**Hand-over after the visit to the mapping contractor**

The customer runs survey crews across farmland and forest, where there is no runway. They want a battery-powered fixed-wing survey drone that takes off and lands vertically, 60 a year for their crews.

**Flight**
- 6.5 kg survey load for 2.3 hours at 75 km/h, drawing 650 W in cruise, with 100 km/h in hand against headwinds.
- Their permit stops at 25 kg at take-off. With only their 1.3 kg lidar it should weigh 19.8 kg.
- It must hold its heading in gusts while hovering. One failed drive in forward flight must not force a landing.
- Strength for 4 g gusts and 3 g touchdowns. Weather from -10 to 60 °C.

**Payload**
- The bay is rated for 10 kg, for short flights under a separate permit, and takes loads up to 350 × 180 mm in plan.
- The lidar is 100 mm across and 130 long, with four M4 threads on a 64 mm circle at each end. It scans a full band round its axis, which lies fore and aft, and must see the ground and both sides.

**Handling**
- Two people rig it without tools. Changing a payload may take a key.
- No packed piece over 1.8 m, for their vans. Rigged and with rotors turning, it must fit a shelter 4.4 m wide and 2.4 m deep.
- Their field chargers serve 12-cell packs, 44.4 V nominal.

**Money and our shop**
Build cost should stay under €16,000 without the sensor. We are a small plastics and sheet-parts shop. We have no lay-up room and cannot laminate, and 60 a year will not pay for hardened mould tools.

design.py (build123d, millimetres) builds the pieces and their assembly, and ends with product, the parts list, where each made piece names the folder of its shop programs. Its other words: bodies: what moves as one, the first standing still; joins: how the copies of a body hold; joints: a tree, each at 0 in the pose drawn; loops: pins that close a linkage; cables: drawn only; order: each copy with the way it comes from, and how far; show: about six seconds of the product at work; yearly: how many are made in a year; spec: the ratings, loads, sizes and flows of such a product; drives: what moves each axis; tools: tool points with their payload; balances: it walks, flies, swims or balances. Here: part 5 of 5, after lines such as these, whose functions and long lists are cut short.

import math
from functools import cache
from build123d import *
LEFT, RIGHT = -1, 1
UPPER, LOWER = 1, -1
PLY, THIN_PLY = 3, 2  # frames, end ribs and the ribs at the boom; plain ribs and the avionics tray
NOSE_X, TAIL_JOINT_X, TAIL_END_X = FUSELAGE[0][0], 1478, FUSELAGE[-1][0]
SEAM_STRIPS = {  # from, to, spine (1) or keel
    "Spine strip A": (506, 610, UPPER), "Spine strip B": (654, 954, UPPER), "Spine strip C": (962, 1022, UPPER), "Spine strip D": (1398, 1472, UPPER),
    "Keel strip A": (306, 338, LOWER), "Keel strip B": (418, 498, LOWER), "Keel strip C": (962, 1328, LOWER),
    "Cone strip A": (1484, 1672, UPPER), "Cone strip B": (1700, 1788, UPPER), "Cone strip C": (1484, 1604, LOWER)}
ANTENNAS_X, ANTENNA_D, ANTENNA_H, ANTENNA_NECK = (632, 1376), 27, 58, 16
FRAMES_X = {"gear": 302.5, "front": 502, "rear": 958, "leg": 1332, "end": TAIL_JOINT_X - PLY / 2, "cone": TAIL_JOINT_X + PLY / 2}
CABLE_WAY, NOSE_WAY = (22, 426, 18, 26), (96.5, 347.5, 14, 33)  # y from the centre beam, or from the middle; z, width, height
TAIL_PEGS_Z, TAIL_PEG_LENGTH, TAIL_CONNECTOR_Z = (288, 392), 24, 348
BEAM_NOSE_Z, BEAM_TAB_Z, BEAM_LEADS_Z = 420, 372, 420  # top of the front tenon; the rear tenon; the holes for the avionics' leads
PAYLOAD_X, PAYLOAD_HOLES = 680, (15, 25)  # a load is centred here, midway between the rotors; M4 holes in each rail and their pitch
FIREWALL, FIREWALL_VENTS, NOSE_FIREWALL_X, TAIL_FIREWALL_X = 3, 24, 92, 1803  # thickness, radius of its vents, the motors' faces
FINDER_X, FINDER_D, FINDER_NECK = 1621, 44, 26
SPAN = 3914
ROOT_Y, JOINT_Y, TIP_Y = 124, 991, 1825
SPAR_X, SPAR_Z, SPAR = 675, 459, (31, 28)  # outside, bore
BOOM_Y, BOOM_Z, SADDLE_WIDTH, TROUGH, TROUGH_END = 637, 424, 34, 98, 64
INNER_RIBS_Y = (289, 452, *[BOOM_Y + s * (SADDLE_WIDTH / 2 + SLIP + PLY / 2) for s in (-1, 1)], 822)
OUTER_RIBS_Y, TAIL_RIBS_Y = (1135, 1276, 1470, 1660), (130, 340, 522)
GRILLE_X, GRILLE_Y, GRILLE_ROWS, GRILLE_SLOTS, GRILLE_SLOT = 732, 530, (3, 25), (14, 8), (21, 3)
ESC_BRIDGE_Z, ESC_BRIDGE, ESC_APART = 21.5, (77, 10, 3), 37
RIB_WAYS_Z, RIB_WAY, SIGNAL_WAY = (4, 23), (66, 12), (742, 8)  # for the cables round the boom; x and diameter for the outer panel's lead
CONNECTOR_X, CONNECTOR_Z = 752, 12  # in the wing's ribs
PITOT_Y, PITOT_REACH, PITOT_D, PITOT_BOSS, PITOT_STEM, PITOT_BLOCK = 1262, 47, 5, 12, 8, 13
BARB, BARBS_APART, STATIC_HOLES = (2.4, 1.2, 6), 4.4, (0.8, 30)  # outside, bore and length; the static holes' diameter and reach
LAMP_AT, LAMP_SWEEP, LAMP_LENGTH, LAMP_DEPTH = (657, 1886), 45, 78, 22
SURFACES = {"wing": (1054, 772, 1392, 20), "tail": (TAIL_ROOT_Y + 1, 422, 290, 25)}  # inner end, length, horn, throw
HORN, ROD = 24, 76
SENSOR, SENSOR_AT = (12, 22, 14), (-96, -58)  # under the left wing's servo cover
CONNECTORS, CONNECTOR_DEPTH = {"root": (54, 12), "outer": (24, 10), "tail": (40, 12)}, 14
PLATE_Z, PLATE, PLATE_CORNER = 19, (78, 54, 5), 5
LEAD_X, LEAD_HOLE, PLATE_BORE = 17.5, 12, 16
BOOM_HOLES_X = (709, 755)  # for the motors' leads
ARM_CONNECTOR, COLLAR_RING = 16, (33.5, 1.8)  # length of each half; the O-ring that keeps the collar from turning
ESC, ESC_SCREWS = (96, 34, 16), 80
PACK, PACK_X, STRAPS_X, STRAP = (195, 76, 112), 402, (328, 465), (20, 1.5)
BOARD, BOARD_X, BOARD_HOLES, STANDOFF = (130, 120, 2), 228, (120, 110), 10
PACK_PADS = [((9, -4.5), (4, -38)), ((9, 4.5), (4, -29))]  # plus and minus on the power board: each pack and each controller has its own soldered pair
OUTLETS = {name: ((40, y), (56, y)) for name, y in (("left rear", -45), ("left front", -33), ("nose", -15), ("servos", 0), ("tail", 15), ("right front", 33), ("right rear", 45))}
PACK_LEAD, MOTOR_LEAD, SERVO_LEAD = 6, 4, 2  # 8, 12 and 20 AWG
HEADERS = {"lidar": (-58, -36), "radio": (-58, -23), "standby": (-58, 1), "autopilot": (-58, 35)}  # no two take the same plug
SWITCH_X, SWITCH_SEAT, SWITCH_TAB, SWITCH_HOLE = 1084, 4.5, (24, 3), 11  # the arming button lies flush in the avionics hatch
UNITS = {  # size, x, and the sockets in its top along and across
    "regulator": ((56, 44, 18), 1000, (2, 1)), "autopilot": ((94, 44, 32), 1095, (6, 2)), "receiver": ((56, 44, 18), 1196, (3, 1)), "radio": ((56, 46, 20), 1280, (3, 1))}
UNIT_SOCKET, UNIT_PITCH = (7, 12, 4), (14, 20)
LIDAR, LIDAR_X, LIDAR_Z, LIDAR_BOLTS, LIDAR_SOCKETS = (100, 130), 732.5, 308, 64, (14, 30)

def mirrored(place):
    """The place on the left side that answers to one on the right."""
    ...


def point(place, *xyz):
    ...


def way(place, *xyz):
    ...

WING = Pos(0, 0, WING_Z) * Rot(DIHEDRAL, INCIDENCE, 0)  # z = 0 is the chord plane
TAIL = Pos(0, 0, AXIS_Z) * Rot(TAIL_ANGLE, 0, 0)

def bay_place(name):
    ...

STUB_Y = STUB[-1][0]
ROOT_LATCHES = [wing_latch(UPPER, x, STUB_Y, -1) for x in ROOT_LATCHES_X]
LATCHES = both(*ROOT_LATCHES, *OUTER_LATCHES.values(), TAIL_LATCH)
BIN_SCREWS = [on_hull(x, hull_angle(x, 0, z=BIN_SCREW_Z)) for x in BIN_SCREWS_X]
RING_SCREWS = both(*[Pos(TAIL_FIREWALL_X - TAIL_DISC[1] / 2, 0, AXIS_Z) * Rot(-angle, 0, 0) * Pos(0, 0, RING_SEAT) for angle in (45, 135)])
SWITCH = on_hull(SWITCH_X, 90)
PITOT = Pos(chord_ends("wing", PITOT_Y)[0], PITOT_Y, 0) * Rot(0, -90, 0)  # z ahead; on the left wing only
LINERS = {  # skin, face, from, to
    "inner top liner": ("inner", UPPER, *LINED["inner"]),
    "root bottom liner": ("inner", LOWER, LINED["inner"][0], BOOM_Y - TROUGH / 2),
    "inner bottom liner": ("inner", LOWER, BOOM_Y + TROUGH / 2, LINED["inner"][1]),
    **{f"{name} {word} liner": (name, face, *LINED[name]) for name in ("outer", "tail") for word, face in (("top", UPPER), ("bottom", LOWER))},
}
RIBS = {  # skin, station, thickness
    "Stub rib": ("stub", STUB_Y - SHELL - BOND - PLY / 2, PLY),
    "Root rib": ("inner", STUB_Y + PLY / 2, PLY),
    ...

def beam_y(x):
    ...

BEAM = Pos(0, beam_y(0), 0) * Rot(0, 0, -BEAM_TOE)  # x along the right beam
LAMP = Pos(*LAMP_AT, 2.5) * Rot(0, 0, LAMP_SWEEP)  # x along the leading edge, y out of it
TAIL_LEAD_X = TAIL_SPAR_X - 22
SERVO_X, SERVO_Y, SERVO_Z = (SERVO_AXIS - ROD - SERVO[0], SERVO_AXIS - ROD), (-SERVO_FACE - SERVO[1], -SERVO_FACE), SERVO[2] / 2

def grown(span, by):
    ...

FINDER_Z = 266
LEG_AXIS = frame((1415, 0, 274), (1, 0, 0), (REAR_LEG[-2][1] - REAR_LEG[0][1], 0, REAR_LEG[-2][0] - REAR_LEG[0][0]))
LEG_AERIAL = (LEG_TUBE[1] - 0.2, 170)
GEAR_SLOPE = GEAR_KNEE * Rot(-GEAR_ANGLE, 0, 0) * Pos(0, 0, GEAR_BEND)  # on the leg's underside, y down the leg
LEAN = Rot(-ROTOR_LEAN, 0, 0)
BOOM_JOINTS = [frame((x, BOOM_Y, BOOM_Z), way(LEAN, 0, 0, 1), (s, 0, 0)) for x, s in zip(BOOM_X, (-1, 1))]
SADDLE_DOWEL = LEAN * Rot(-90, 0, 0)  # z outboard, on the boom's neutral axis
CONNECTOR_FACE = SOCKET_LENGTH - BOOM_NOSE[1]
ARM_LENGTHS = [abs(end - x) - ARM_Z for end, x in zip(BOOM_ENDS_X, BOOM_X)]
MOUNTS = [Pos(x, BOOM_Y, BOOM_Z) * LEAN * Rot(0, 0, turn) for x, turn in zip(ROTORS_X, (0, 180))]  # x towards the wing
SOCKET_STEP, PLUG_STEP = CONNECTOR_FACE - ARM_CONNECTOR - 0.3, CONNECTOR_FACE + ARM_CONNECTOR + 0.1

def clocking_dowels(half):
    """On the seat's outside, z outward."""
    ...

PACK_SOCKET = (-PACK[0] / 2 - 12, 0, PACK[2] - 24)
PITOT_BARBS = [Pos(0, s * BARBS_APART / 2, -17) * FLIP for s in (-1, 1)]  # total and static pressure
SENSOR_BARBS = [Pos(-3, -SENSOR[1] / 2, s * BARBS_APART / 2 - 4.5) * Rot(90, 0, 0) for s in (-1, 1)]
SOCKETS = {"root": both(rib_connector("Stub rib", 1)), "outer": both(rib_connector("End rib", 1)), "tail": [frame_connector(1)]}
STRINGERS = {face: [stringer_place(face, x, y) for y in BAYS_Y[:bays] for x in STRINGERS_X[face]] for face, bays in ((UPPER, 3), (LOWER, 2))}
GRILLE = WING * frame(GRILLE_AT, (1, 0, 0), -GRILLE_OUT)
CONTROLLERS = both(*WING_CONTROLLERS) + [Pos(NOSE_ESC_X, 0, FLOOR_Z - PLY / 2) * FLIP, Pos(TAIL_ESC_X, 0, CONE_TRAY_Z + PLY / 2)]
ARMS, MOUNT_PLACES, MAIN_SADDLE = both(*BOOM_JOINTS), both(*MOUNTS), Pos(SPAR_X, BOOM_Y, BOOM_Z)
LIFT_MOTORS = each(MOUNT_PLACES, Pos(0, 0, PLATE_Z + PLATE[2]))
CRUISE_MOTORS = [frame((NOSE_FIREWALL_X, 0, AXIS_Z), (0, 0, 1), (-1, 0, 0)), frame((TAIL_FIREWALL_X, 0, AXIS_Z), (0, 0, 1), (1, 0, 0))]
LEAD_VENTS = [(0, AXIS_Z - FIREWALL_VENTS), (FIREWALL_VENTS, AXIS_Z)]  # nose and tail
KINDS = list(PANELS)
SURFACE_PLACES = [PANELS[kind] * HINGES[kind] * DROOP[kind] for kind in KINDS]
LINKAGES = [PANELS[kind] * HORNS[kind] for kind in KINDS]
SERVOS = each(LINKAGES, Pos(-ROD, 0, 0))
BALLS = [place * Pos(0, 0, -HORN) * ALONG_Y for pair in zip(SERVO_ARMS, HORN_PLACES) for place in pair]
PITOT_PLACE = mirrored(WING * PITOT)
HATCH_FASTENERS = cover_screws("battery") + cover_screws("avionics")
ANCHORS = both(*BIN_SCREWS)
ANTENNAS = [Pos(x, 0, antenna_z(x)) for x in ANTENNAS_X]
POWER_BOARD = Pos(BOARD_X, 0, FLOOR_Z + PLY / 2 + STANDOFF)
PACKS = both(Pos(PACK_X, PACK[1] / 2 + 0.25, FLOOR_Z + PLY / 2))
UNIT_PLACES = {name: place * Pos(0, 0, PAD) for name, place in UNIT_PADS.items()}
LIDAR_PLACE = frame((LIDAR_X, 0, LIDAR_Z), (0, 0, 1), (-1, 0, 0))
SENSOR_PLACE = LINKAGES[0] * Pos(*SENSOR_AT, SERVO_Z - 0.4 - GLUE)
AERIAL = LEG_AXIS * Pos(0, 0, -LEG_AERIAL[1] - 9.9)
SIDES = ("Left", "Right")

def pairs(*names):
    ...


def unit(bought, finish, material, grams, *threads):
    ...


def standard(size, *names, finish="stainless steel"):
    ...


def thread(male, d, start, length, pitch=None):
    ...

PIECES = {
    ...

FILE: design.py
    "Arm lead socket": unit("round blind-mate connector socket 24, floating, with two locating holes, 3 x 90 A", "#e0b020 plastic", "nylon", 9),
    "Arm lead plug": unit("round blind-mate connector plug 20, with locating hole, 3 x 90 A", "#e0b020 plastic", "nylon", 7),
    "Lead sleeve": unit("neoprene cable sleeve 10 x 12, 12 long", "black rubber", "neoprene rubber", 0.5),
    "Draw latch": unit("over-centre draw latch 60 x 12 with adjustable bail and safety catch, 600 N", "#5a5c5e paint", "stainless steel", 12),
    "Catch plate": unit("catch plate for draw latch 60 x 12", "#5a5c5e paint", "stainless steel", 3),
    "Front hatch lock": unit("M4 hatch screw with folding wing, raised", "#141414 plastic", "nylon", 4, thread(True, 4, (0, 0, 0), -8)),
    "Rear hatch lock": unit("M4 hatch screw with folding wing, folded", "#141414 plastic", "nylon", 4, thread(True, 4, (0, 0, 0), -8)),
    "Standoff": unit("brass standoff M3 x 10, tapped through", "brass", "brass", 1.76, thread(False, 3, (0, 0, 0), 5), thread(False, 3, (0, 0, STANDOFF), -5)),

    **standard("ISO7380 M3x6", "Cross screw"),
    **standard("ISO7380 M3x8", "Board screw", "Standoff screw", "Firewall screw", "Ring screw", "Link screw", "Spinner screw", "Controller screw"),
    **standard("ISO7380 M3x12", "Hub screw", finish="blackened steel"),
    **standard("ISO4762 M3x35", "Clamp screw", finish="blackened steel"),
    **standard("ISO7380 M4x8", "Hatch screw", "Bin screw", "Nose motor screw"),
    **standard("ISO7380 M4x10", "Lidar screw", "Lift motor screw", "Tail motor screw"),
    **standard("ISO7380 M4x16", "Leg screw"),
    **standard("ISO4762 M4x20", "Bracket screw"),
    **standard("ISO7380 M5x25", "Gear screw", finish="blackened steel"),
    **standard("TAPPING 2.9x9.5", "Cover screw", "Grille screw", "Servo screw", "Latch screw", "Catch screw"),
    **standard("INSERT M3x4", "Horn insert", finish="brass"),
    **standard("INSERT M3x6", "Nose insert", finish="brass"),
    **standard("INSERT M4x6", "Hatch insert", "Bin insert", "Leg insert", finish="brass"),
    **standard("ISO4035 M8", "Antenna nut"),
    **standard("ISO10511 M4", "Bracket nut"),
    **standard("ISO7040 M8", "Shaft nut"),
    **standard("ISO4035 M12x1", "Switch nut"),
    **standard("ISO7089 M8", "Shaft washer"),
    **standard("ISO7089 M4", "Bin washer", "Lidar washer", "Bracket washer"),
    **standard("ORING 33.5x1.8", "Collar ring", finish="black rubber"),
    **standard("ISO2338 3x16", "Hinge pin", "Key pin"),
    **standard("ISO2338 3x6", "Boom dowel", "Clamp dowel", "Clocking dowel"),
}

# "glue" is epoxy. Ribs, frames, rails and connectors are bonded with their mating parts in place, which takes up the play of forming and cutting.
# Screws in metal threads are bought with a nylon locking patch, as liquid thread lock would craze the ASA; their names give the plain size
BODIES, JOINS, JOINTS, LOOPS, DRIVES = {"airframe": []}, [], [], [], []
UP, DOWN, AFT, AHEAD, TO_LEFT = (Vector(v) for v in ((0, 0, 1), (0, 0, -1), (1, 0, 0), (-1, 0, 0), (0, -1, 0)))


def nth(name, k=0, count=1):
    """The k-th set of so many copies."""
    return [f"{name}-{k * count + n + 1}" for n in range(count)]


def one(*names):
    return [f"{name}-1" for name in names]


def listed(v):
    return [round(c, 4) + 0 for c in v]


def axis_of(place):
    return way(place, 0, 0, 1)


def put(names, coming_from, travel, to=(), join="glue"):
    """A step of the order; to: what these copies are then joined to."""
    JOINS.extend([a, b, join] for a in names for b in to)
    return {"put": names, "from": listed(coming_from), "travel": travel}


def slip(names, *moves, to=()):
    """A step that takes several straight moves, listed from its place outward."""
    JOINS.extend([a, b, "glue"] for a in names for b in to)
    return {"put": names, "path": [listed(move) for move in moves]}


def first(names):
    return {"put": names}


def group(name, steps, coming_from=None, travel=None, bonds=()):
    """Built aside and then brought in; bonds: the pairs that are glued as it comes."""
    JOINS.extend([a, b, "glue"] for these, those in bonds for a in these for b in those)
    return [{"group": name, "steps": steps}, put([f"@{name}"], coming_from, travel) if coming_from else first([f"@{name}"])]


def hinge(name, on, moves, place, axis, **words):
    JOINTS.append({"name": name, "type": "hinge", "on": on, "moves": moves, "at": listed(place.position), "axis": listed(axis), **words})


def motor_parts(kind, k):
    name = kind.capitalize()
    return [*nth(f"{name} motor base", k), *nth(f"{name} motor stator", k), *nth(f"{name} motor bearing", k, 2), *nth(f"{name} motor bell", k)]


def rotor(name, kind, k, place, turning, rated, peak, rpm):
    parts = motor_parts(kind, k)
    BODIES[name] = [parts[-1], *turning]
    hinge(name, "airframe", name, place, axis_of(place))
    DRIVES.append({"joint": name, "by": [parts[1], parts[-1]], "rated": rated, "peak": peak, "speed": rpm * 6})


ROTOR_NAMES = [f"{side} {end} rotor" for side in ("left", "right") for end in ("front", "rear")]
LIFT_PROP_COPIES = ["Clockwise lift propeller-1", "Anticlockwise lift propeller-1", "Anticlockwise lift propeller-2", "Clockwise lift propeller-2"]
for k, name in enumerate(ROTOR_NAMES):
    rotor(name, "lift", k, LIFT_MOTORS[k], [LIFT_PROP_COPIES[k], *nth("Hub screw", k, 4)], 2.6, 4.5, 5500)
rotor("nose propeller", "cruise", 0, CRUISE_MOTORS[0], one("Spinner backplate", "Nose propeller", "Shaft washer", "Shaft nut", "Spinner cone", "Spinner screw"), 1.6, 3, 5200)
rotor("tail propeller", "cruise", 1, CRUISE_MOTORS[1], ["Tail propeller-1", "Shaft washer-2", "Shaft nut-2"], 1.6, 3, 5200)


class Side:
    """Names and directions on the left (0) or the right (1)."""

    def __init__(self, index):
        self.index, self.word = index, SIDES[index].lower()

    def own(self, *names):
        return [f"{SIDES[self.index]} {name}-1" for name in names]

    def __call__(self, name, count=1):
        return nth(name, self.index, count)

    def place(self, place):
        return place if self.index else mirrored(place)

    def points(self, place, *points):
        return [Vector(p.X, p.Y * (2 * self.index - 1), p.Z) for p in (point(place, *xyz) for xyz in points)]

    def way(self, place, x, y, z):
        v = way(place, x, y, z)
        return Vector(v.X, v.Y * (2 * self.index - 1), v.Z)


def surface(s, kind):
    """A control surface between its pins; the outer pin comes with the tip."""
    title, k = {"wing": "Aileron", "tail": "Ruddervator"}[kind], 2 * s.index + KINDS.index(kind)
    place, name = SURFACE_PLACES[KINDS.index(kind)], f"{s.word} {title.lower()}"
    core, tube, skins, plug, ends, pins = s(f"{title} core", 2), s(f"{title} tube"), s(f"{title} skin", 2), nth("Hard point", k), nth("Surface end", k, 2), nth("Hinge pin", k, 2)
    out, up = s.way(place, 0, 1, 0), s.way(place, 0, 0, 1)
    steps = [first(core[1:]), put(core[:1], up, 20, core[1:]), put(plug, up, 20, core), *group(f"{name} tube", [first(tube), put(ends[:1], -out, 20, tube)], -out, SURFACES[kind][1], [(ends[:1], core)]),
             put(ends[1:], out, 20, core), put(skins[:1], up, 20, core[:1] + plug), put(skins[1:], -up, 20, core[1:] + plug)]
    return name, steps, pins, out


def linkage(s, kind):
    """Horn, servo, rod and cover. Arm, rod and horn make a parallelogram."""
    n, title = KINDS.index(kind), {"wing": "Aileron", "tail": "Ruddervator"}[kind]
    k, name, throw = 2 * s.index + n, f"{s.word} {title.lower()}", SURFACES[kind][3]
    horn, insert, case, output, rod = (nth(piece, k) for piece in ("Control horn", "Horn insert", "Servo case", "Servo output", "Pushrod"))
    balls, screws, skins = nth("Pushrod ball", k, 2), nth("Link screw", k, 2), s(f"{title} skin", 2)
    out, down = s.way(LINKAGES[n], 0, 1, 0), s.way(LINKAGES[n], 0, 0, -1)
    axis = out * (2 * s.index - 1)
    BODIES[name] = [*s(f"{title} tube"), *s(f"{title} core", 2), *nth("Hard point", k), *skins, *nth("Surface end", k, 2), *horn, *insert, balls[1], screws[1]]
    BODIES[f"{name} arm"] = [*output, balls[0], screws[0]]
    BODIES[f"{name} rod"] = rod
    hinge(f"{name} servo", "airframe", f"{name} arm", s.place(SERVOS[n]), axis, range=[-throw, throw])
    hinge(f"{name} rod", f"{name} arm", f"{name} rod", s.place(BALLS[2 * n]), axis)
    hinge(name, "airframe", name, s.place(LINKAGES[n]), axis)
    LOOPS.append({"between": [f"{name} rod", name], "at": listed(s.place(BALLS[2 * n + 1]).position), "axis": listed(axis)})
    DRIVES.append({"joint": f"{name} servo", "by": [*case, *output], "rated": 0.8, "peak": 2, "speed": 400})
    return [*group(f"{name} horn", [first(horn), put(insert, out, 8, horn, "press")], down, 30, [(horn, skins[1:])]),
            put(case + output, down, 40), put(nth("Servo screw", k, 2), down, 30), put(rod + balls, out, 12), put(screws, out, 12),
            put(s.own(f"{kind} servo cover"), down, 40), put(nth("Cover screw", k, 4), down, 20)]


def boom_centre(s):
    """Dowels set the tube in its saddle, and the sockets in the tube, before the epoxy cures."""
    tube, saddle, sockets, dowels = s("Boom centre tube"), s("Main saddle"), s("Boom socket", 2), s("Boom dowel", 3)
    steps = [first(tube), put(saddle, AHEAD, 150, tube), put(dowels[:1], s.way(SADDLE_DOWEL, 0, 0, 1), 15, saddle), put(s("Rear saddle"), AFT, 160, tube),
             put(s("Lead sleeve", 2), s.way(LEAN, 0, 0, 1), 20, tube)]
    for k, toward in enumerate((AHEAD, AFT)):
        n = 2 * s.index + k
        pinned = [put([dowel], axis_of(ARMS[n] * place), 15, [sockets[k]]) for dowel, place in zip(nth("Clocking dowel", n, 3), clocking_dowels("socket"))]
        steps += [*group(f"boom socket {n + 1}", [first([sockets[k]]), put(nth("Arm lead socket", n), toward, 40), *pinned], toward, 40, [([sockets[k]], tube)]),
                  put([dowels[k + 1]], s.way(LEAN, 0, 0, 1), 15, tube)]
    return steps


def inner_wing(s):
    out, up, inward = s.way(Location(), 0, 1, 0), s.way(WING, 0, 0, 1), s.way(GRILLE, 0, 0, 1)
    spar, rear, sleeve, bushes = s("Main spar"), s("Rear spar"), s("Spar sleeve"), s("Joiner bush", 2)
    root, a, b, c, d, e, end = (s(name) for name, row in RIBS.items() if row[0] == "inner")
    top, bottom = (s.own(f"inner wing {face} skin") for face in ("top", "bottom"))
    top_liner, root_liner, end_liner = (s.own(key) for key, row in LINERS.items() if row[0] == "inner")
    strips = s.own("root nose strip", "inner nose strip") + s("Root trailing strip") + s("Inner trailing strip")
    cradles, catch, stringers, split = s("Latch cradle", 4)[:3], s("Catch cradle", 2)[:1], s("Stringer", sum(map(len, STRINGERS.values()))), len(STRINGERS[UPPER])
    return [
        first(spar), *group(f"{s.word} spar sleeve", [first(sleeve), put(bushes[:1], -out, 20, sleeve), put(bushes[1:], out, 20, sleeve)], out, 190, [(bushes[1:], spar)]),
        put(s("Torque tube"), -out, 540, spar), *group(f"{s.word} boom centre", boom_centre(s), out, 390, [(s("Main saddle"), s("Torque tube"))]), put(rear, out, 560, s("Rear saddle")),
        put(c, -out, 520), put(b, -out, 360), put(a, -out, 190), put(d, out, 380), put(e, out, 220), put(s("Root doubler"), -out, 20, spar), put(root, -out, 20, spar + rear + s("Root doubler")), put(end, out, 40),
        put(s("Root plug"), out, 30, root), put(s("Outer socket"), -out, 30, end),
        *group(f"{s.word} inner bottom skin", [first(bottom), put(root_liner + end_liner, up, 30, bottom), put(stringers[split:], up, 30, root_liner), put(strips, up, 40, bottom),
                                               put(catch, up, 30, bottom), put(s("Grille frame"), up, 20, bottom)],
               -up, 90, [(bottom, root + end), (root_liner, a + b), (end_liner, e), (catch, end)]),
        *group(f"{s.word} inner top skin", [first(top), put(top_liner, -up, 50, top), put(stringers[:split], -up, 50, top_liner), put(cradles, -up, 50, top)],
               up, 90, [(top, root + end + strips), (top_liner, a + b + c + d + e), (cradles[:2], root), (cradles[2:], end)]),
        *group(f"{s.word} grille", [first(s("Grille cover")), put(s("Speed controller", 2), s.way(GRILLE, 0, 1, 0), 110), put(s("Controller screw", 4), inward, 15)], -inward, 40),
        put(s("Grille screw", 4), -inward, 20)]


def outer_wing(s):
    """The bottom skin lies in its forming tool, and the slots of its liner set the ribs."""
    out, up = s.way(Location(), 0, 1, 0), s.way(WING, 0, 0, 1)
    spar, web, hinge_rib, tip, holder = s("Outer spar"), s("Wing web"), s("Hinge rib"), s.own("wing tip"), s.own("wing servo frame")
    root, *ribs = (s(name)[0] for name, row in RIBS.items() if row[0] == "outer")
    top, bottom, top_liner, bottom_liner = (s.own(name) for name in ("outer wing top skin", "outer wing bottom skin", "outer top liner", "outer bottom liner"))
    nose, wedge, cradle, catch = s.own("outer nose strip"), s("Outer trailing strip"), s("Latch cradle", 4)[3:], s("Catch cradle", 2)[1:]
    name, aileron, pins, along = surface(s, "wing")
    lamp = s.way(WING * LAMP, 0, 1, 0)
    pitot_block, pitot = [] if s.index else [put(one("Pitot block"), s.way(WING, 1, 0, 0), 20, nose)], [] if s.index else [
        put(one("Pitot probe"), axis_of(PITOT_PLACE), 40, one("Pitot block")), put(one("Airspeed sensor"), -axis_of(mirrored(SENSOR_PLACE)), 40, holder)]
    return [
        first(spar), put([root], -out, 200, spar), put(s("Outer plug"), out, 30, [root]), *[put([rib], out, 560) for rib in ribs],
        *group(f"{s.word} outer bottom skin", [first(bottom), *group(f"{s.word} outer nose strip", [first(nose), *pitot_block], up, 40, [(nose, bottom)]),
                                               put(bottom_liner + wedge, up, 30, bottom), put(cradle + holder, up, 40, bottom)],
               -up, 90, [(bottom + cradle, [root]), (bottom_liner, ribs)]),
        *group(f"{name} and tip", [
            *aileron,
            *group(f"{s.word} hinge rib", [first(hinge_rib), put(pins[:1], along, 10, hinge_rib), put(web, along, 10, hinge_rib)], -along, 20),
            *group(f"{s.word} wing tip", [first(tip), put(pins[1:], -along, 10, tip), put(s.own("lamp board"), lamp, 30, tip), put(s.own("lamp lens"), lamp, 30, tip)], along, 20)],
            up, 60, [(web, ribs), (web + hinge_rib + tip, bottom)]),
        *group(f"{s.word} outer top skin", [first(top), put(top_liner, -up, 40, top), put(catch, -up, 40, top)],
               up, 90, [(top, [root] + web + hinge_rib + tip + nose + wedge), (top_liner, ribs), (catch, [root])]),
        *pitot, *linkage(s, "wing")]


def tail_panel(s):
    out, up = s.way(TAIL, 0, 1, 0), s.way(TAIL, 0, 0, 1)
    spar, root, web, tip, holder, nose = s("Tail spar"), s.own("tail root"), s("Tail web"), s("Tail tip"), s.own("tail servo frame"), s("Tail nose strip")
    ribs = [s(name)[0] for name, row in RIBS.items() if row[0] == "tail"]
    top, bottom, top_liner, bottom_liner = (s.own(f"tail {face} {layer}") for layer in ("skin", "liner") for face in ("top", "bottom"))
    name, ruddervator, pins, _ = surface(s, "tail")
    return [
        first(spar), put(root, -out, 130, spar), *[put([rib], out, 420) for rib in ribs], put(pins[:1], out, 10, root),
        *group(name, ruddervator, out, 430), *group(f"{s.word} tail tip", [first(tip), put(pins[1:], -out, 10, tip)], out, 30),
        *group(f"{s.word} tail bottom skin", [first(bottom), put(bottom_liner + nose, up, 30, bottom), put(holder, up, 40, bottom)], -up, 60, [(bottom, root + tip), (bottom_liner, ribs)]),
        put(web, up, 40, ribs + bottom),
        *group(f"{s.word} tail top skin", [first(top), put(top_liner, -up, 30, top)], up, 60, [(top, web + root + tip + nose), (top_liner, ribs)]), *linkage(s, "tail")]


def latch(k):
    """The catch, then the latch with its bail over the hook."""
    place, catch, lever = LATCHES[k], nth("Catch plate", k), nth("Draw latch", k)
    out = axis_of(place)
    return [put(catch, out, 20), put(nth("Catch screw", k, 2), out, 20),
            slip(lever, way(place, 2, 0, 0), out * 25), put(nth("Latch screw", k, 2), out, 20)]


def arm(k):
    out, up = axis_of(ARMS[k]), axis_of(MOUNT_PLACES[k])
    tube, plug = nth(("Front arm tube", "Rear arm tube")[k % 2], k // 2), nth("Boom plug", k)
    saddles, caps = nth("Clamp saddle", k, 2), nth("Clamp cap", k, 2)
    return [
        first(tube), put(plug, -out, 70, tube), put(nth("Key pin", k), -out, 20, plug), put(nth("Arm lead plug", k), -out, 30, plug),
        put(nth("Clocking dowel", k, 3)[2:], axis_of(ARMS[k] * clocking_dowels("plug")[0]), 15, plug),
        *group(f"collar {k + 1}", [first(nth("Boom collar", k)), put(nth("Collar ring", k), -out, 25)], out, ARM_LENGTHS[k % 2] + 30),
        put(nth("Cross screw", k), up, 15), put(nth("Boom cap", k), out, 15, tube), put(nth("Lead sleeve", 4 + k), up, 20, tube), put(saddles, up, 30),
        *[put([dowel], up, 15, [saddle]) for dowel, saddle in zip(nth("Clamp dowel", k, 2), saddles)],
        *group(f"lift drive {k + 1}", [first(nth("Motor plate", k)), put(motor_parts("lift", k), up, 10), put(nth("Lift motor screw", k, 4), -up, 15)], up, 20),
        put(caps, -up, 30), put(nth("Clamp screw", k, 4), -up, 40)]


def cruise_drive(k):
    out, end = axis_of(CRUISE_MOTORS[k]), ("Nose", "Tail")[k]
    wall = one(f"{end} firewall")
    return [first(wall), put(nth("Lead sleeve", 8 + k), -out, 20, wall), put(motor_parts("cruise", k), out, 20), put(nth(f"{end} motor screw", 0, 4), -out, 15)]


def nose_steps():
    ring = one("Nose ring")
    return [first(ring), put(nth("Nose insert", 0, 4), AFT, 10, ring, "press"), *group("nose drive", cruise_drive(0), AFT, 170), put(nth("Firewall screw", 0, 4), AFT, 15)]


def fuselage_side(s):
    shell, inward, rails = s.own("fuselage half"), s.way(Location(), 0, -1, 0), s.own("front bin rail", "rear bin rail")
    JOINS.extend([a, b, "press"] for a, b in zip(s("Bin insert", 2), rails))
    return [first(shell), put(s("Stub rib"), inward, 140, shell), put(s("Root socket"), inward, 140, s("Stub rib")),
            *[slip([cradle], s.way(place, 20, 0, -15), inward * 140, to=shell + s("Stub rib")) for cradle, place in zip(s("Stub cradle", 2), ROOT_LATCHES)],
            put(s("End cradle"), inward, 140, shell), put(rails, inward, 140, shell), *[put([insert], s.way(place, 0, 0, 1), 15) for insert, place in zip(s("Bin insert", 2), BIN_SCREWS)]]


def gear_seat():
    plate, ribs = one("Gear plate"), nth("Gear rib", 0, 2)
    return [first(plate), *[put(s("Gear rib"), s.way(Location(), 0, 1, 0), 15, plate) for s in BOTH_SIDES], put(one("Gear block"), DOWN, 15, ribs)]


def skeleton():
    """The two beams stand in a jig. The longerons are threaded through the frames last, and bonded along the webs."""
    beams, floor, tray, pads = nth("Centre beam", 0, 2), one("Battery floor"), one("Avionics tray"), one("Damping pad") + nth("Small pad", 0, 3)
    (gear, front, rear, leg), ribs = (one(f"{name} frame") for name in ("Gear", "Front", "Rear", "Leg")), nth("Gear rib", 0, 2)
    arming = [first(one("Avionics hatch frame")), put(one("Arming switch"), axis_of(SWITCH), 30), put(one("Switch nut"), -axis_of(SWITCH), 20),
              put(one("Switch seal"), axis_of(SWITCH), 10, one("Arming switch"))]
    return [
        first(front), put(beams, UP, 150, front), put(rear, DOWN, 140, beams),
        put(one("Main joiner"), TO_LEFT, 420, beams), put(one("Rear joiner"), TO_LEFT, 340, beams),
        *group("gear seat", gear_seat(), AHEAD, 20, [(ribs, front)]), put(floor, AHEAD, 20, front + ribs), put(gear, AHEAD, 20, beams + floor + ribs), put(one("Board shelf"), AHEAD, 20, gear),
        put(tray, AFT, 20, rear + beams), put(leg, AFT, 20, tray + beams),
        *[put(s(f"{name.capitalize()} longeron"), s.way(BEAM, 1, 0, 0), 1050, s("Centre beam") + frames) for s in BOTH_SIDES for name, frames in (("lower", gear + front + rear + leg), ("upper", front + rear))],
        put(nth("Speed controller", 4), DOWN, 20), put(nth("Controller screw", 4, 2), UP, 15),
        put(nth("Standoff", 0, 4), UP, 15), put(nth("Standoff screw", 0, 4), DOWN, 15), put(one("Power board"), UP, 40),
        put(one("Board hood"), UP, 40), put(nth("Board screw", 0, 4), UP, 40),
        put(pads, UP, 20, tray), *[put([box], UP, 40, [pad]) for box, pad in zip(one("Autopilot", "Satellite receiver", "Data radio", "Servo regulator"), pads)],
        put(one("Battery hatch frame"), UP, 90, gear), *group("avionics opening", arming, UP, 50, [(one("Avionics hatch frame"), beams)])]


def fuselage_steps():
    halves = one(*pairs("fuselage half"))
    frames = one("Gear frame", "Front frame", "Rear frame", "Leg frame", "Board shelf", "Battery floor", "Avionics tray")
    lips = one("Battery hatch frame", "Avionics hatch frame")
    seats = one("Front antenna seat", "Rear antenna seat")
    strips = one(*[name for name in SEAM_STRIPS if not name.startswith("Cone")])
    fittings = frames + lips + seats + strips + one("Vent panel", "Nose ring", "End frame", "Gear block", "Leg block")
    steps = [
        *fuselage_side(RIGHT_SIDE),
        *group("leg hardpoint", [first(one("Leg block")), put(nth("Leg insert", 0, 2), DOWN, 10, one("Leg block"), "press")], TO_LEFT, 60),
        put(seats + strips, TO_LEFT, 130),
        *group("end frame", [first(one("End frame")), put(one("Tail socket"), AHEAD, 20, one("End frame"))], TO_LEFT, 100,
               [(one("End frame"), one("Leg block") + nth("End cradle", 0, 2))]),
        *group("nose", nose_steps(), TO_LEFT, 100),
        *group("skeleton", skeleton(), TO_LEFT, 340, [(one("Main joiner", "Rear joiner"), nth("Stub rib", 0, 2)), (one("Leg block"), one("Leg frame"))]),
        put(nth("Antenna", 0, 2), UP, 30), put(nth("Antenna nut", 0), DOWN, 260), slip(nth("Antenna nut", 1), DOWN * 12, TO_LEFT * 130),
        slip(one("Vent panel"), TO_LEFT * 14, DOWN * 40),
        *group("left fuselage side", fuselage_side(LEFT_SIDE), TO_LEFT, 340, [(halves[:1], halves[1:]), (fittings, halves), *[(s("Centre beam"), s.own("fuselage half")) for s in BOTH_SIDES]]),
        *[put(nth("Hatch insert", k), axis_of(place), 15, [lips[k // 2]], "press") for k, place in enumerate(HATCH_FASTENERS)],
        *group("front gear", [first(one("Front gear")), *[put(s("Foot"), s.way(GEAR_SLOPE, 0, 1, 0), 20, one("Front gear")) for s in BOTH_SIDES]], DOWN, 40), put(nth("Gear screw", 0, 4), DOWN, 25),
        *group("rear leg", [first(one("Rear leg")), put(one("Leg tube"), axis_of(LEG_AXIS), 330, one("Rear leg")), put(one("Link aerial"), axis_of(LEG_AXIS), 210, one("Leg tube"))], DOWN, 45), put(nth("Leg screw", 0, 2), DOWN, 20)]
    return steps


def tail_steps():
    halves, frame_ = one(*pairs("cone half")), one("Cone frame")
    inside = one("Tail bulkhead", "Tail motor ring", *[name for name in SEAM_STRIPS if name.startswith("Cone")])
    shell = [[first(s.own("cone half")), put(s("Cone cradle"), s.way(Location(), 0, -1, 0), 80, s.own("cone half"))] for s in BOTH_SIDES]
    return [
        *shell[1],
        *group("cone frame", [first(frame_), put(nth("Tail peg", 0, 2), AHEAD, 20, frame_), put(one("Tail plug"), AFT, 20, frame_)], TO_LEFT, 90),
        put(inside, TO_LEFT, 70),
        *group("left cone side", shell[0], TO_LEFT, 90, [(halves[:1], halves[1:]), (frame_ + inside, halves), (frame_, nth("Cone cradle", 0, 2))]),
        *group("tail drive", cruise_drive(1), AFT, 40), *[put(nth("Ring screw", k), axis_of(place), 15) for k, place in enumerate(RING_SCREWS)],
        *group("cone tray", [first(one("Cone tray")), put(nth("Speed controller", 5), UP, 20), put(nth("Controller screw", 5, 2), DOWN, 15)], AHEAD, 220),
        *group("height finder", [first(one("Finder housing")), put(one("Height finder"), UP, 25, one("Finder housing"))], DOWN, 25, [(one("Finder housing"), halves)]),
        put(one("Air scoop"), DOWN, 30, halves),
        *[step for s in BOTH_SIDES for step in group(f"{s.word} tail panel", tail_panel(s), s.way(TAIL, 0, 1, 0), 70,
                                                     [(s("Tail spar"), one("Tail bulkhead")), (s.own("tail root"), s.own("cone half"))])]]


def bin_steps():
    tub, walls, rails = one("Payload bin"), one("Front bin wall", "Rear bin wall"), nth("Payload rail", 0, 2)
    lidar = [first(one("Lidar")), *[put(nth(name, k, count), toward, 15) for k, toward in enumerate((AHEAD, AFT)) for name, count in (("Lidar bracket", 1), ("Lidar washer", 4), ("Lidar screw", 4))]]
    return [first(tub), put(one("Lidar window"), UP, 170, tub),
            *group("bin frame", [first(walls[:1]), put(rails, AFT, 20, walls[:1]), put(walls[1:], AFT, 20, rails), *group("lidar", lidar, UP, 130),
                                 put(nth("Bracket washer", 0, 4), UP, 10), put(nth("Bracket screw", 0, 4), UP, 30),
                                 put(nth("Rail spacer", 0, 4), DOWN, 20), put(nth("Bracket nut", 0, 4), DOWN, 15)], UP, 170, [(walls, tub)])]


def rigging_steps():
    steps = [*group("tail", tail_steps(), AFT, 30), *latch(4), *latch(9)]
    for s in BOTH_SIDES:
        out = s.way(Location(), 0, 1, 0)
        steps += [*group(f"{s.word} inner wing", inner_wing(s), out, 220), *latch(5 * s.index), *latch(5 * s.index + 1),
                  *group(f"{s.word} outer wing", outer_wing(s), out, 200), *latch(5 * s.index + 2), *latch(5 * s.index + 3)]
    for k, name in enumerate(ROTOR_NAMES):
        up = axis_of(LIFT_MOTORS[k])
        steps += [*group(name.replace("rotor", "arm"), arm(k), axis_of(ARMS[k]), 40), put([LIFT_PROP_COPIES[k]], up, 20), put(nth("Hub screw", k, 4), up, 20)]
    steps += [put(one(name), AHEAD, 40) for name in ("Spinner backplate", "Nose propeller", "Shaft washer", "Shaft nut", "Spinner cone", "Spinner screw")]
    steps += [put([name], AFT, 40) for name in ("Tail propeller-1", "Shaft washer-2", "Shaft nut-2")]
    steps += [slip(nth("Battery pack", k), UP * 67, AHEAD * 55, UP * 170) for k in range(2)]
    JOINS.extend([strap, pack, "tie"] for strap in nth("Battery strap", 0, 2) for pack in nth("Battery pack", 0, 2))
    steps += [{"put": nth("Battery strap", 0, 2), "in_place": "threaded"}, *[put(nth("Pack plug", k), AHEAD, 15, nth("Battery pack", k), "press") for k in range(2)],
              put(one("Battery hatch"), axis_of(bay_place("battery")), 100), put(one("Avionics hatch"), UP, 40)]
    steps += [put([name], axis_of(place), 15) for name, place in zip(one("Front hatch lock", "Rear hatch lock") + nth("Hatch screw", 0, 2), HATCH_FASTENERS)]
    steps += [*group("payload bin", bin_steps(), DOWN, 170), *[put(nth(name, k), axis_of(place), 15) for k, place in enumerate(ANCHORS) for name in ("Bin washer", "Bin screw")]]
    return steps


LEFT_SIDE, RIGHT_SIDE = BOTH_SIDES = Side(0), Side(1)
ORDER = fuselage_steps() + rigging_steps()

POLES, SLEEVE, SIGNAL = ("red silicone", "black silicone"), "black rubber", "grey rubber"
PHASE, PHASE_BEND = MOTOR_LEAD, 15

def rounded(radius, corners):
    """Straight runs, rounded at each corner as far as the runs allow: points and directions."""
    points = [Vector(p) for p in corners]
    runs = [b - a for a, b in zip(points, points[1:])]
    turns = [0, *[math.tan(math.radians(u.get_angle(v)) / 2) for u, v in zip(runs, runs[1:])], 0]
    room = [0.96 * run.length / (a + b + 1e-9) for run, a, b in zip(runs, turns, turns[1:])]
    through = [(points[0], runs[0])]
    for k, corner in enumerate(points[1:-1]):
        cut = max(min(radius, room[k], room[k + 1]) * turns[k + 1], 1)
        u, v = runs[k].normalized(), runs[k + 1].normalized()
        middle = [(corner + (v - u).normalized() * cut * math.tan(math.radians(u.get_angle(v)) / 4), u + v)] if u.get_angle(v) > 50 else []
        through += [(corner - u * cut, u), *middle, (corner + v * cut, v)]
    return [(p, v.normalized()) for p, v in [*through, (points[-1], runs[-1])]]


def laid(d, finish, through):
    return {"d": d, "finish": finish, "through": [["airframe", [round(c, 1) for c in p], listed(v)] for p, v in through]}


def cable(d, finish, *corners):
    return laid(d, finish, rounded(4 * d, corners))


def phases(*corners):
    """A motor's three leads, side by side."""
    through = rounded(PHASE_BEND, corners)
    planes = [Plane(through[0][0], z_dir=through[0][1])]
    for p, v in through[1:]:
        x, z = planes[-1].x_dir, planes[-1].z_dir
        planes.append(Plane(p, x - (z + v) * (x.dot(v) / (1 + z.dot(v))), v))
    return [laid(PHASE, colour, [(point(plane.location * Rot(0, 0, 120 * k), 0.6 * PHASE, 0, 0), plane.z_dir) for plane in planes]) for k, colour in enumerate((*POLES, "yellow silicone"))]


def on_board(x, y, z=0):
    return point(POWER_BOARD, x, y, BOARD[2] + z)


def riser(at, high, z=0):
    """Straight up from a pad or a plug of the power board."""
    return on_board(*at, z), on_board(*at, high)


def into_unit(name, along, across, z):
    """Straight down from the height z into one of a unit's sockets."""
    (_, _, high), _, counts = UNITS[name]
    p = point(UNIT_PLACES[name], *[pitch * (k - (count - 1) / 2) for pitch, k, count in zip(UNIT_PITCH, (along, across), counts)], high - UNIT_SOCKET[2])
    return Vector(p.X, p.Y, z), p


def from_side(socket, side, across=0):
    """In through the centre beam, between its longerons."""
    x = socket[0].X
    return Vector(x, side * (beam_y(x) + CABLE_WAY[0] + 6 * across), socket[0].Z), *socket


def lane(side, across, up, *stations):
    """Through the gear frame's cable way, up beside the packs, then along the outside of the centre beam."""
    return [(x, side * (beam_y(x) + CABLE_WAY[0] + 6 * across), CABLE_WAY[1] + 5 * up) if x > PACK_X else (x, side * (NOSE_WAY[0] + 4.5 * across), NOSE_WAY[1] + 5 * up - 2.5) for x in stations]


NOSE_IN, BESIDE, WAY_IN, WAY_OUT = 285, 318, FRAMES_X["front"] - 32, FRAMES_X["rear"] + 12
TAIL_SOCKET_X, NOSE_ESC = TAIL_JOINT_X - PLY - CONNECTOR_DEPTH, point(CONTROLLERS[4], -ESC[0] / 2, 0, ESC[2] / 2)
ROOT_PINS = (-21, -13, -5, 3, 11, 19)  # along the root connector: plus and minus of each controller, then the signals


def root_pin(side, offset, y):
    p = point(SOCKETS["root"][1], offset, 0, -CONNECTOR_DEPTH)
    return (p.X, side * y, p.Z), (p.X, side * p.Y, p.Z)


def power_cables():
    leads = []
    for pole, (colour, up) in enumerate(zip(POLES, (1, -1))):
        for pack, pads in zip(PACKS, PACK_PADS):
            plug, (pad, over) = point(pack, *PACK_SOCKET) + (-20, 6 * up, 0), riser(pads[pole], 44)
            loop = [(198, plug.Y, plug.Z + 6), (198, pad.Y, plug.Z + 6), (pad.X, pad.Y, plug.Z - 6)] if plug.Y - pad.Y > 50 else [(pad.X, plug.Y, plug.Z), over]
            leads.append(cable(PACK_LEAD, colour, plug, *loop, pad))
        for side, word in ((LEFT, "left"), (RIGHT, "right")):
            for k, end in enumerate(("front", "rear")):
                pad, over = riser(OUTLETS[f"{word} {end}"][pole], 50.5 - 5 * k)
                way_ = lane(side, -pole, 1 - k, BESIDE, WAY_IN, 695 + 16 * k)
                leads.append(cable(MOTOR_LEAD, colour, pad, over, (over.X, way_[0][1], over.Z), *way_, *root_pin(side, ROOT_PINS[2 * k + pole], 89 - 3 * pole)))
        pad, over = riser(OUTLETS["tail"][pole], 60.5 - 5 * pole)
        y = 14 - 6 * pole
        leads.append(cable(MOTOR_LEAD, colour, pad, over, (over.X, NOSE_WAY[0] + 2, over.Z), *lane(RIGHT, 0.7, 3 - pole, BESIDE), *lane(RIGHT, 1, 2 - pole, WAY_IN, WAY_OUT + 20),
                           (1130, 96, 392 + 3 * up), (1262, 76, 373 + 3 * up), (1300, 32, 373 + 3 * up), (1350, 28, 380 + 4 * up), (TAIL_SOCKET_X - 30, y, TAIL_CONNECTOR_Z), (TAIL_SOCKET_X, y, TAIL_CONNECTOR_Z)))
        pad, over = riser(OUTLETS["nose"][pole], 37 + 6 * pole)
        x, y = 144 - 6 * pole, -7 - 6 * pole
        leads.append(cable(MOTOR_LEAD, colour, pad, over, (200, over.Y, over.Z), (x, y, over.Z), (x, y, NOSE_ESC.Z), (NOSE_ESC.X, y, NOSE_ESC.Z)))
        pad, over = riser(OUTLETS["servos"][pole], 60.5 - 5 * pole)
        way_ = lane(LEFT, 0.7, 3 - pole, BESIDE) + lane(LEFT, 1, 2 - pole, WAY_IN, WAY_OUT)
        socket = [p + (1.5 * up, 0, 0) for p in into_unit("regulator", 0, 0, BEAM_LEADS_Z + 3)]
        leads.append(cable(SERVO_LEAD, colour, pad, over, (over.X, way_[0][1], over.Z), *way_, *from_side(socket, LEFT, 1)))
    return leads + phases((NOSE_ESC.X, 8, NOSE_ESC.Z), (140, 8, NOSE_ESC.Z), (112, *LEAD_VENTS[0]), (NOSE_FIREWALL_X, *LEAD_VENTS[0]))


def avionics_cables():
    """Each lead has a socket of its own. The lidar's two hang in loops, long enough to be unplugged with the bin lowered."""
    def pilot(along, across, z=404):
        return into_unit("autopilot", along, across, z)

    def header(name, high):
        return riser((HEADERS[name][0], HEADERS[name][1] + 3), high, 11)

    data, power = (point(LIDAR_PLACE, LIDAR[0] / 2 - 5, 0, z) for z in LIDAR_SOCKETS)
    switch, aerial = (point(SWITCH, 0, 0, -SWITCH_SEAT - z) for z in (18, 34)), (point(AERIAL, 0, 0, LEG_AERIAL[1] + z) for z in (50, 0))
    return [
        cable(3, SLEEVE, *header("autopilot", 38), (205, 70, 336), (250, 86, 330), *lane(RIGHT, 0, -2, NOSE_IN, BESIDE, WAY_IN, WAY_OUT), *from_side(pilot(1, 1, BEAM_LEADS_Z), RIGHT)),
        cable(3, SLEEVE, *header("standby", 48), (172, 56, 348), (245, 93, 333), *lane(RIGHT, 1, -2, NOSE_IN, BESIDE, WAY_IN, WAY_OUT), *from_side(pilot(3, 1, BEAM_LEADS_Z), RIGHT, 1)),
        cable(3, SLEEVE, *header("lidar", 38), (215, -66, 336), (255, -80, 330), *lane(LEFT, -1, -2, NOSE_IN, BESIDE, WAY_IN, 540), (600, -94, 390), (790, -90, 390), (790, -30, 390),
              (power.X, -30, 390), (power.X, 0, 390), power),
        cable(2.5, SLEEVE, *header("radio", 46), (182, -62, 344), (250, -87, 331), *lane(LEFT, 0, -2, NOSE_IN, BESIDE, WAY_IN, WAY_OUT),
              *from_side([Vector(1070, -40, BEAM_LEADS_Z - 4)], LEFT), (1240, -36, 398), *into_unit("radio", 1, 0, 398)),
        cable(2.5, SIGNAL, (NOSE_ESC.X, -2, NOSE_ESC.Z), (130, -2, NOSE_ESC.Z), (130, -2, 346), (170, -62, 352), (245, -93, 335), *lane(LEFT, 1, -2, NOSE_IN, BESIDE, WAY_IN, WAY_OUT),
              *from_side(pilot(3, 0, BEAM_LEADS_Z), LEFT, 1)),
        cable(3, SIGNAL, data, (data.X, 0, 398), (data.X, 26, 398), (670, 26, 398), (670, 54, 398), (860, 54, 398), (900, -10, 400), (940, -10, 424), *pilot(1, 0, 424)),
        cable(4, SLEEVE, *into_unit("regulator", 1, 0, 406)[::-1], *pilot(0, 0, 406)),
        *[cable(4, SIGNAL, *root_pin(side, ROOT_PINS[5], 86)[::-1], *lane(side, -1, 0, 810, WAY_OUT), *from_side(pilot(*socket, BEAM_LEADS_Z + 2), side, -1)) for side, socket in ((LEFT, (2, 0)), (RIGHT, (0, 1)))],
        cable(2.5, SIGNAL, *switch, *pilot(2, 1, 400)),
        cable(2.5, SIGNAL, *pilot(5, 1, 398)[::-1], *into_unit("receiver", 0, 0, 398)),
        cable(2.5, SIGNAL, *pilot(4, 1, 408)[::-1], (1230, 10, 404), *into_unit("radio", 0, 0, 400)),
        cable(4, SIGNAL, *pilot(5, 0)[::-1], (1170, -30, 400), (1230, -30, 384), (1345, -28, 384), (TAIL_SOCKET_X - 30, -6, TAIL_CONNECTOR_Z), (TAIL_SOCKET_X, -6, TAIL_CONNECTOR_Z)),
        cable(2.5, SLEEVE, point(ANTENNAS[0], 0, 0, -16), (ANTENNAS_X[0], 0, 432), (WAY_OUT, 0, 432), (1040, 24, 428), (1150, 24, 420), *into_unit("receiver", 1, 0, 414)),
        cable(2.5, SLEEVE, point(ANTENNAS[1], 0, 0, -16), (ANTENNAS_X[1], 0, 390), (1340, -16, 390), (1240, -16, 390), *into_unit("receiver", 2, 0, 392)),
        cable(2.5, SLEEVE, *into_unit("radio", 2, 0, 394)[::-1], (FRAMES_X["leg"], 0, 380), (1372, 0, 362), *aerial)]


def tail_cables():
    plug = TAIL_JOINT_X + PLY + CONNECTOR_DEPTH
    front, rear = (point(CONTROLLERS[5], s * ESC[0] / 2, 0, ESC[2] / 2) for s in (-1, 1))
    finder = (FINDER_X, 0, FINDER_Z + 16.5)
    return [
        *[cable(d, colour, (plug, y, TAIL_CONNECTOR_Z), (plug + 11, y, TAIL_CONNECTOR_Z), (front.X - 22, y, front.Z), (front.X, y, front.Z)) for d, colour, y in zip((4, 4, 2.5), (*POLES, SIGNAL), (14, 8, -8))],
        *phases((rear.X, 10, rear.Z), (rear.X + 8, 10, rear.Z), (1676, 21, rear.Z), (1705, 21, rear.Z), (1760, *LEAD_VENTS[1]), (TAIL_FIREWALL_X, *LEAD_VENTS[1])),
        cable(2.5, SIGNAL, finder, Vector(finder) + UP * 12, (plug + 44, -30, 297), (plug + 28, -30, 322), (plug + 12, -14, TAIL_CONNECTOR_Z), (plug, -14, TAIL_CONNECTOR_Z)),
        *[cable(2.5, SIGNAL, (plug, 6 * s.index - 3, TAIL_CONNECTOR_Z), (1600, 6 * s.index - 3, TAIL_CONNECTOR_Z - 8), *s.points(TAIL, (TAIL_LEAD_X, 22, 0), (TAIL_LEAD_X, 150, 0)), *servo_lead(s, 1)) for s in BOTH_SIDES]]


def servo_lead(s, n):
    return s.points(LINKAGES[n], (-ROD - 9, SERVO_Y[0] - 35, 0), (-ROD - 9, SERVO_Y[0], 0))


def wing_cables(s):
    root, (end, outer) = STUB_Y + PLY + CONNECTOR_DEPTH, grown((JOINT_Y, JOINT_Y), PLY + CONNECTOR_DEPTH)
    (inboard, outboard), (low, high) = grown((GRILLE_Y, GRILLE_Y), ESC[0] / 2), RIB_WAYS_Z
    leads = []
    for k, toward in enumerate((-1, 1)):
        x, hole = GRILLE_X + toward * ESC_APART / 2, Pos(BOOM_HOLES_X[k], BOOM_Y, BOOM_Z) * LEAN
        for n, (d, colour) in enumerate(zip((MOTOR_LEAD, MOTOR_LEAD, 2.5), (*POLES, SIGNAL))):
            pin, pad, over = CONNECTOR_X + (ROOT_PINS[2 * k + n] if n < 2 else ROOT_PINS[4] + 3 * k), x + 7 * (n - 1), 6 * (n == 2 and not k)
            leads.append(cable(d, colour, *s.points(WING, (pin, root, CONNECTOR_Z), (pin, INNER_RIBS_Y[0] + 10, CONNECTOR_Z + over), (pad, inboard - 95, low + over), (pad, inboard, low))))
        leads += phases(*s.points(WING, (x, outboard, low), (x, outboard + 12, low), (BOOM_HOLES_X[k], outboard + 22, high)),
                        *s.points(hole, (0, 0, 42), (0, 0, -3), (toward * 60, 0, 0)), *s.points(BOOM_JOINTS[k], (0, 0, SOCKET_STEP)))
        leads += phases(*s.points(BOOM_JOINTS[k], (0, 0, CONNECTOR_FACE + ARM_CONNECTOR)), *s.points(MOUNTS[k], (LEAD_X + 70, 0, 0), (LEAD_X, 0, -3), (LEAD_X, 0, PLATE_Z + PLATE[2])))
    x = CONNECTOR_X
    leads += [
        cable(4, SIGNAL, *s.points(WING, (x + ROOT_PINS[5], root, CONNECTOR_Z), (x + ROOT_PINS[5], INNER_RIBS_Y[0] + 10, CONNECTOR_Z + 3), (SIGNAL_WAY[0], inboard - 45, high), (SIGNAL_WAY[0], BOOM_Y + 40, high), (x, INNER_RIBS_Y[4] - 20, CONNECTOR_Z), (x, end, CONNECTOR_Z))),
        cable(2.5, SIGNAL, *s.points(WING, (x + 6, outer, CONNECTOR_Z), (x, OUTER_RIBS_Y[0] + 10, 11)), *servo_lead(s, 0)),
        cable(2, SLEEVE, *s.points(WING, (x - 7, outer, CONNECTOR_Z), (715, OUTER_RIBS_Y[0] - 10, 12), (708, OUTER_RIBS_Y[1] + 4, 13), (704, 1345, 21), (704, 1415, 20.5), (712, OUTER_RIBS_Y[2] - 10, 9), (712, TIP_Y + 5, 6)),
              *s.points(WING * LAMP, (0, -LAMP_DEPTH - 20, 0), (0, -LAMP_DEPTH, 0)))]
    if not s.index:
        inlet = (0, -SENSOR[1] / 2 - 25, -SENSOR[2] / 2), (0, -SENSOR[1] / 2, -SENSOR[2] / 2)
        leads += [
            cable(2, SIGNAL, *s.points(WING, (x, outer, CONNECTOR_Z), (x - 14, OUTER_RIBS_Y[0] + 10, 11)), *s.points(SENSOR_PLACE * Pos(3, 0, 2), *inlet)),
            *[cable(4, "clear silicone", *s.points(WING * PITOT * barb, (0, 0, BARB[2]), (0, 0, BARB[2] + 12)),
                    *s.points(WING * Pos(0, barb.position.Y, 0), (SPAR_X - 18, PITOT_Y - 12, -3.4), (SPAR_X + 14, PITOT_Y - 16, -3.4)),
                    *s.points(SENSOR_PLACE * port, (0, 0, 75), (0, 0, 30), (0, 0, BARB[2]))) for barb, port in zip(PITOT_BARBS, SENSOR_BARBS)]]
    return leads


HOVER = {name: 2160 * turn for name, turn in zip(ROTOR_NAMES, (-1, 1, 1, -1))}
CRUISE = {"nose propeller": 2160, "tail propeller": -2160}


def flown(turns, lift, cruise):
    return {**{name: angle * lift for name, angle in HOVER.items()}, **{name: angle * cruise for name, angle in CRUISE.items()}, **turns}


def controls(roll, pitch, yaw):
    return {"left aileron servo": roll, "right aileron servo": -roll, "left ruddervator servo": pitch + yaw, "right ruddervator servo": pitch - yaw}


product = {
    "name": "Fixed-wing survey drone",
    "yearly": 60,
    "pieces": PIECES,
    "bodies": BODIES,
    "joins": JOINS,
    "joints": JOINTS,
    "loops": LOOPS,
    "drives": DRIVES,
    "tools": [{"on": "Payload bin-1", "at": [PAYLOAD_X, 0, LIDAR_Z], "payload_kg": 10}],  # the bin's rating, of which the lidar takes 1.3; a load hangs on the two rails
    "balances": True,  # it flies; on the ground it stands on three legs
    # Rails. 44.4 V bus: two fused packs in parallel, each on a 180 A plug and an 8 AWG pair of its own, through the power board's shunts.
    #   With the survey load it carries 105 A in hover and 150 A at the transition; with the rated load 125 and 175 A.
    #   The controllers limit each lift motor to 65 A and each cruise motor to 41 A, which makes 342 A at the most, for seconds.
    #   Each of the six 80 A controllers has its own soldered 12 AWG pair: through two 75 A contacts of a root connector, two 90 A contacts of the tail's, or straight to the nose.
    #   Three 12 AWG phases lead to each motor, those of the lift motors through the arm's 90 A connector. The controllers sense and brake their rotors through the windings.
    # The other rails come from fused converters that bear the 73 V at which the bus is clamped. Their leads have two or more cores and are drawn as one sleeve
    # 5 V 3 A, twice: either feeds the autopilot, and from it the receiver, height finder, airspeed sensor and arming switch. The first lead carries the current and voltage readings; the second converter feeds the data radio too.
    # 7.4 V 15 A, from the servo regulator: four servos of 3 A peak (each with its fuse, encoder and driver) and two lamps, through the root, outer and tail connectors.
    # 12 V 20 W: the lidar. Coaxial leads join both antennas to the receiver and the leg's aerial to the radio; two hoses, for total and static pressure, join the pitot probe to its sensor.
    # Stopping: the arming switch and the remote's motor stop cut the signal to all six controllers; the pack plugs lie under the front hatch, over the board's hood.
    "cables": power_cables() + avionics_cables() + tail_cables() + wing_cables(LEFT_SIDE) + wing_cables(RIGHT_SIDE),
    "order": ORDER,
    "show": [
        {"move": flown({}, 1, 0), "seconds": 1.5, "steady": True},
        {"move": flown(controls(0, -20, 0), 1.5, 0.5), "seconds": 1, "steady": True},
        {"move": flown(controls(20, 0, 25), 1.5, 1), "seconds": 1, "steady": True},
        {"move": flown(controls(-20, 0, -25), 1.5, 1.5), "seconds": 1.2, "steady": True},
        {"move": flown(controls(0, 0, 0), 2.5, 2), "seconds": 1.3, "steady": True}],
    # In ASA, plywood and PMI foam the pieces weigh 21.8 kg, and 23 kg with harness and glue: it takes off at 28 kg with the survey load and flies about 105 minutes, or at 25 kg with 3.2 kg
    "spec": {"size": [1920, SPAN, 750], "grams": 19800, "volts": 44.4, "watts": 650, "run_hours": 2.3, "celsius": [-10, 60]},
}
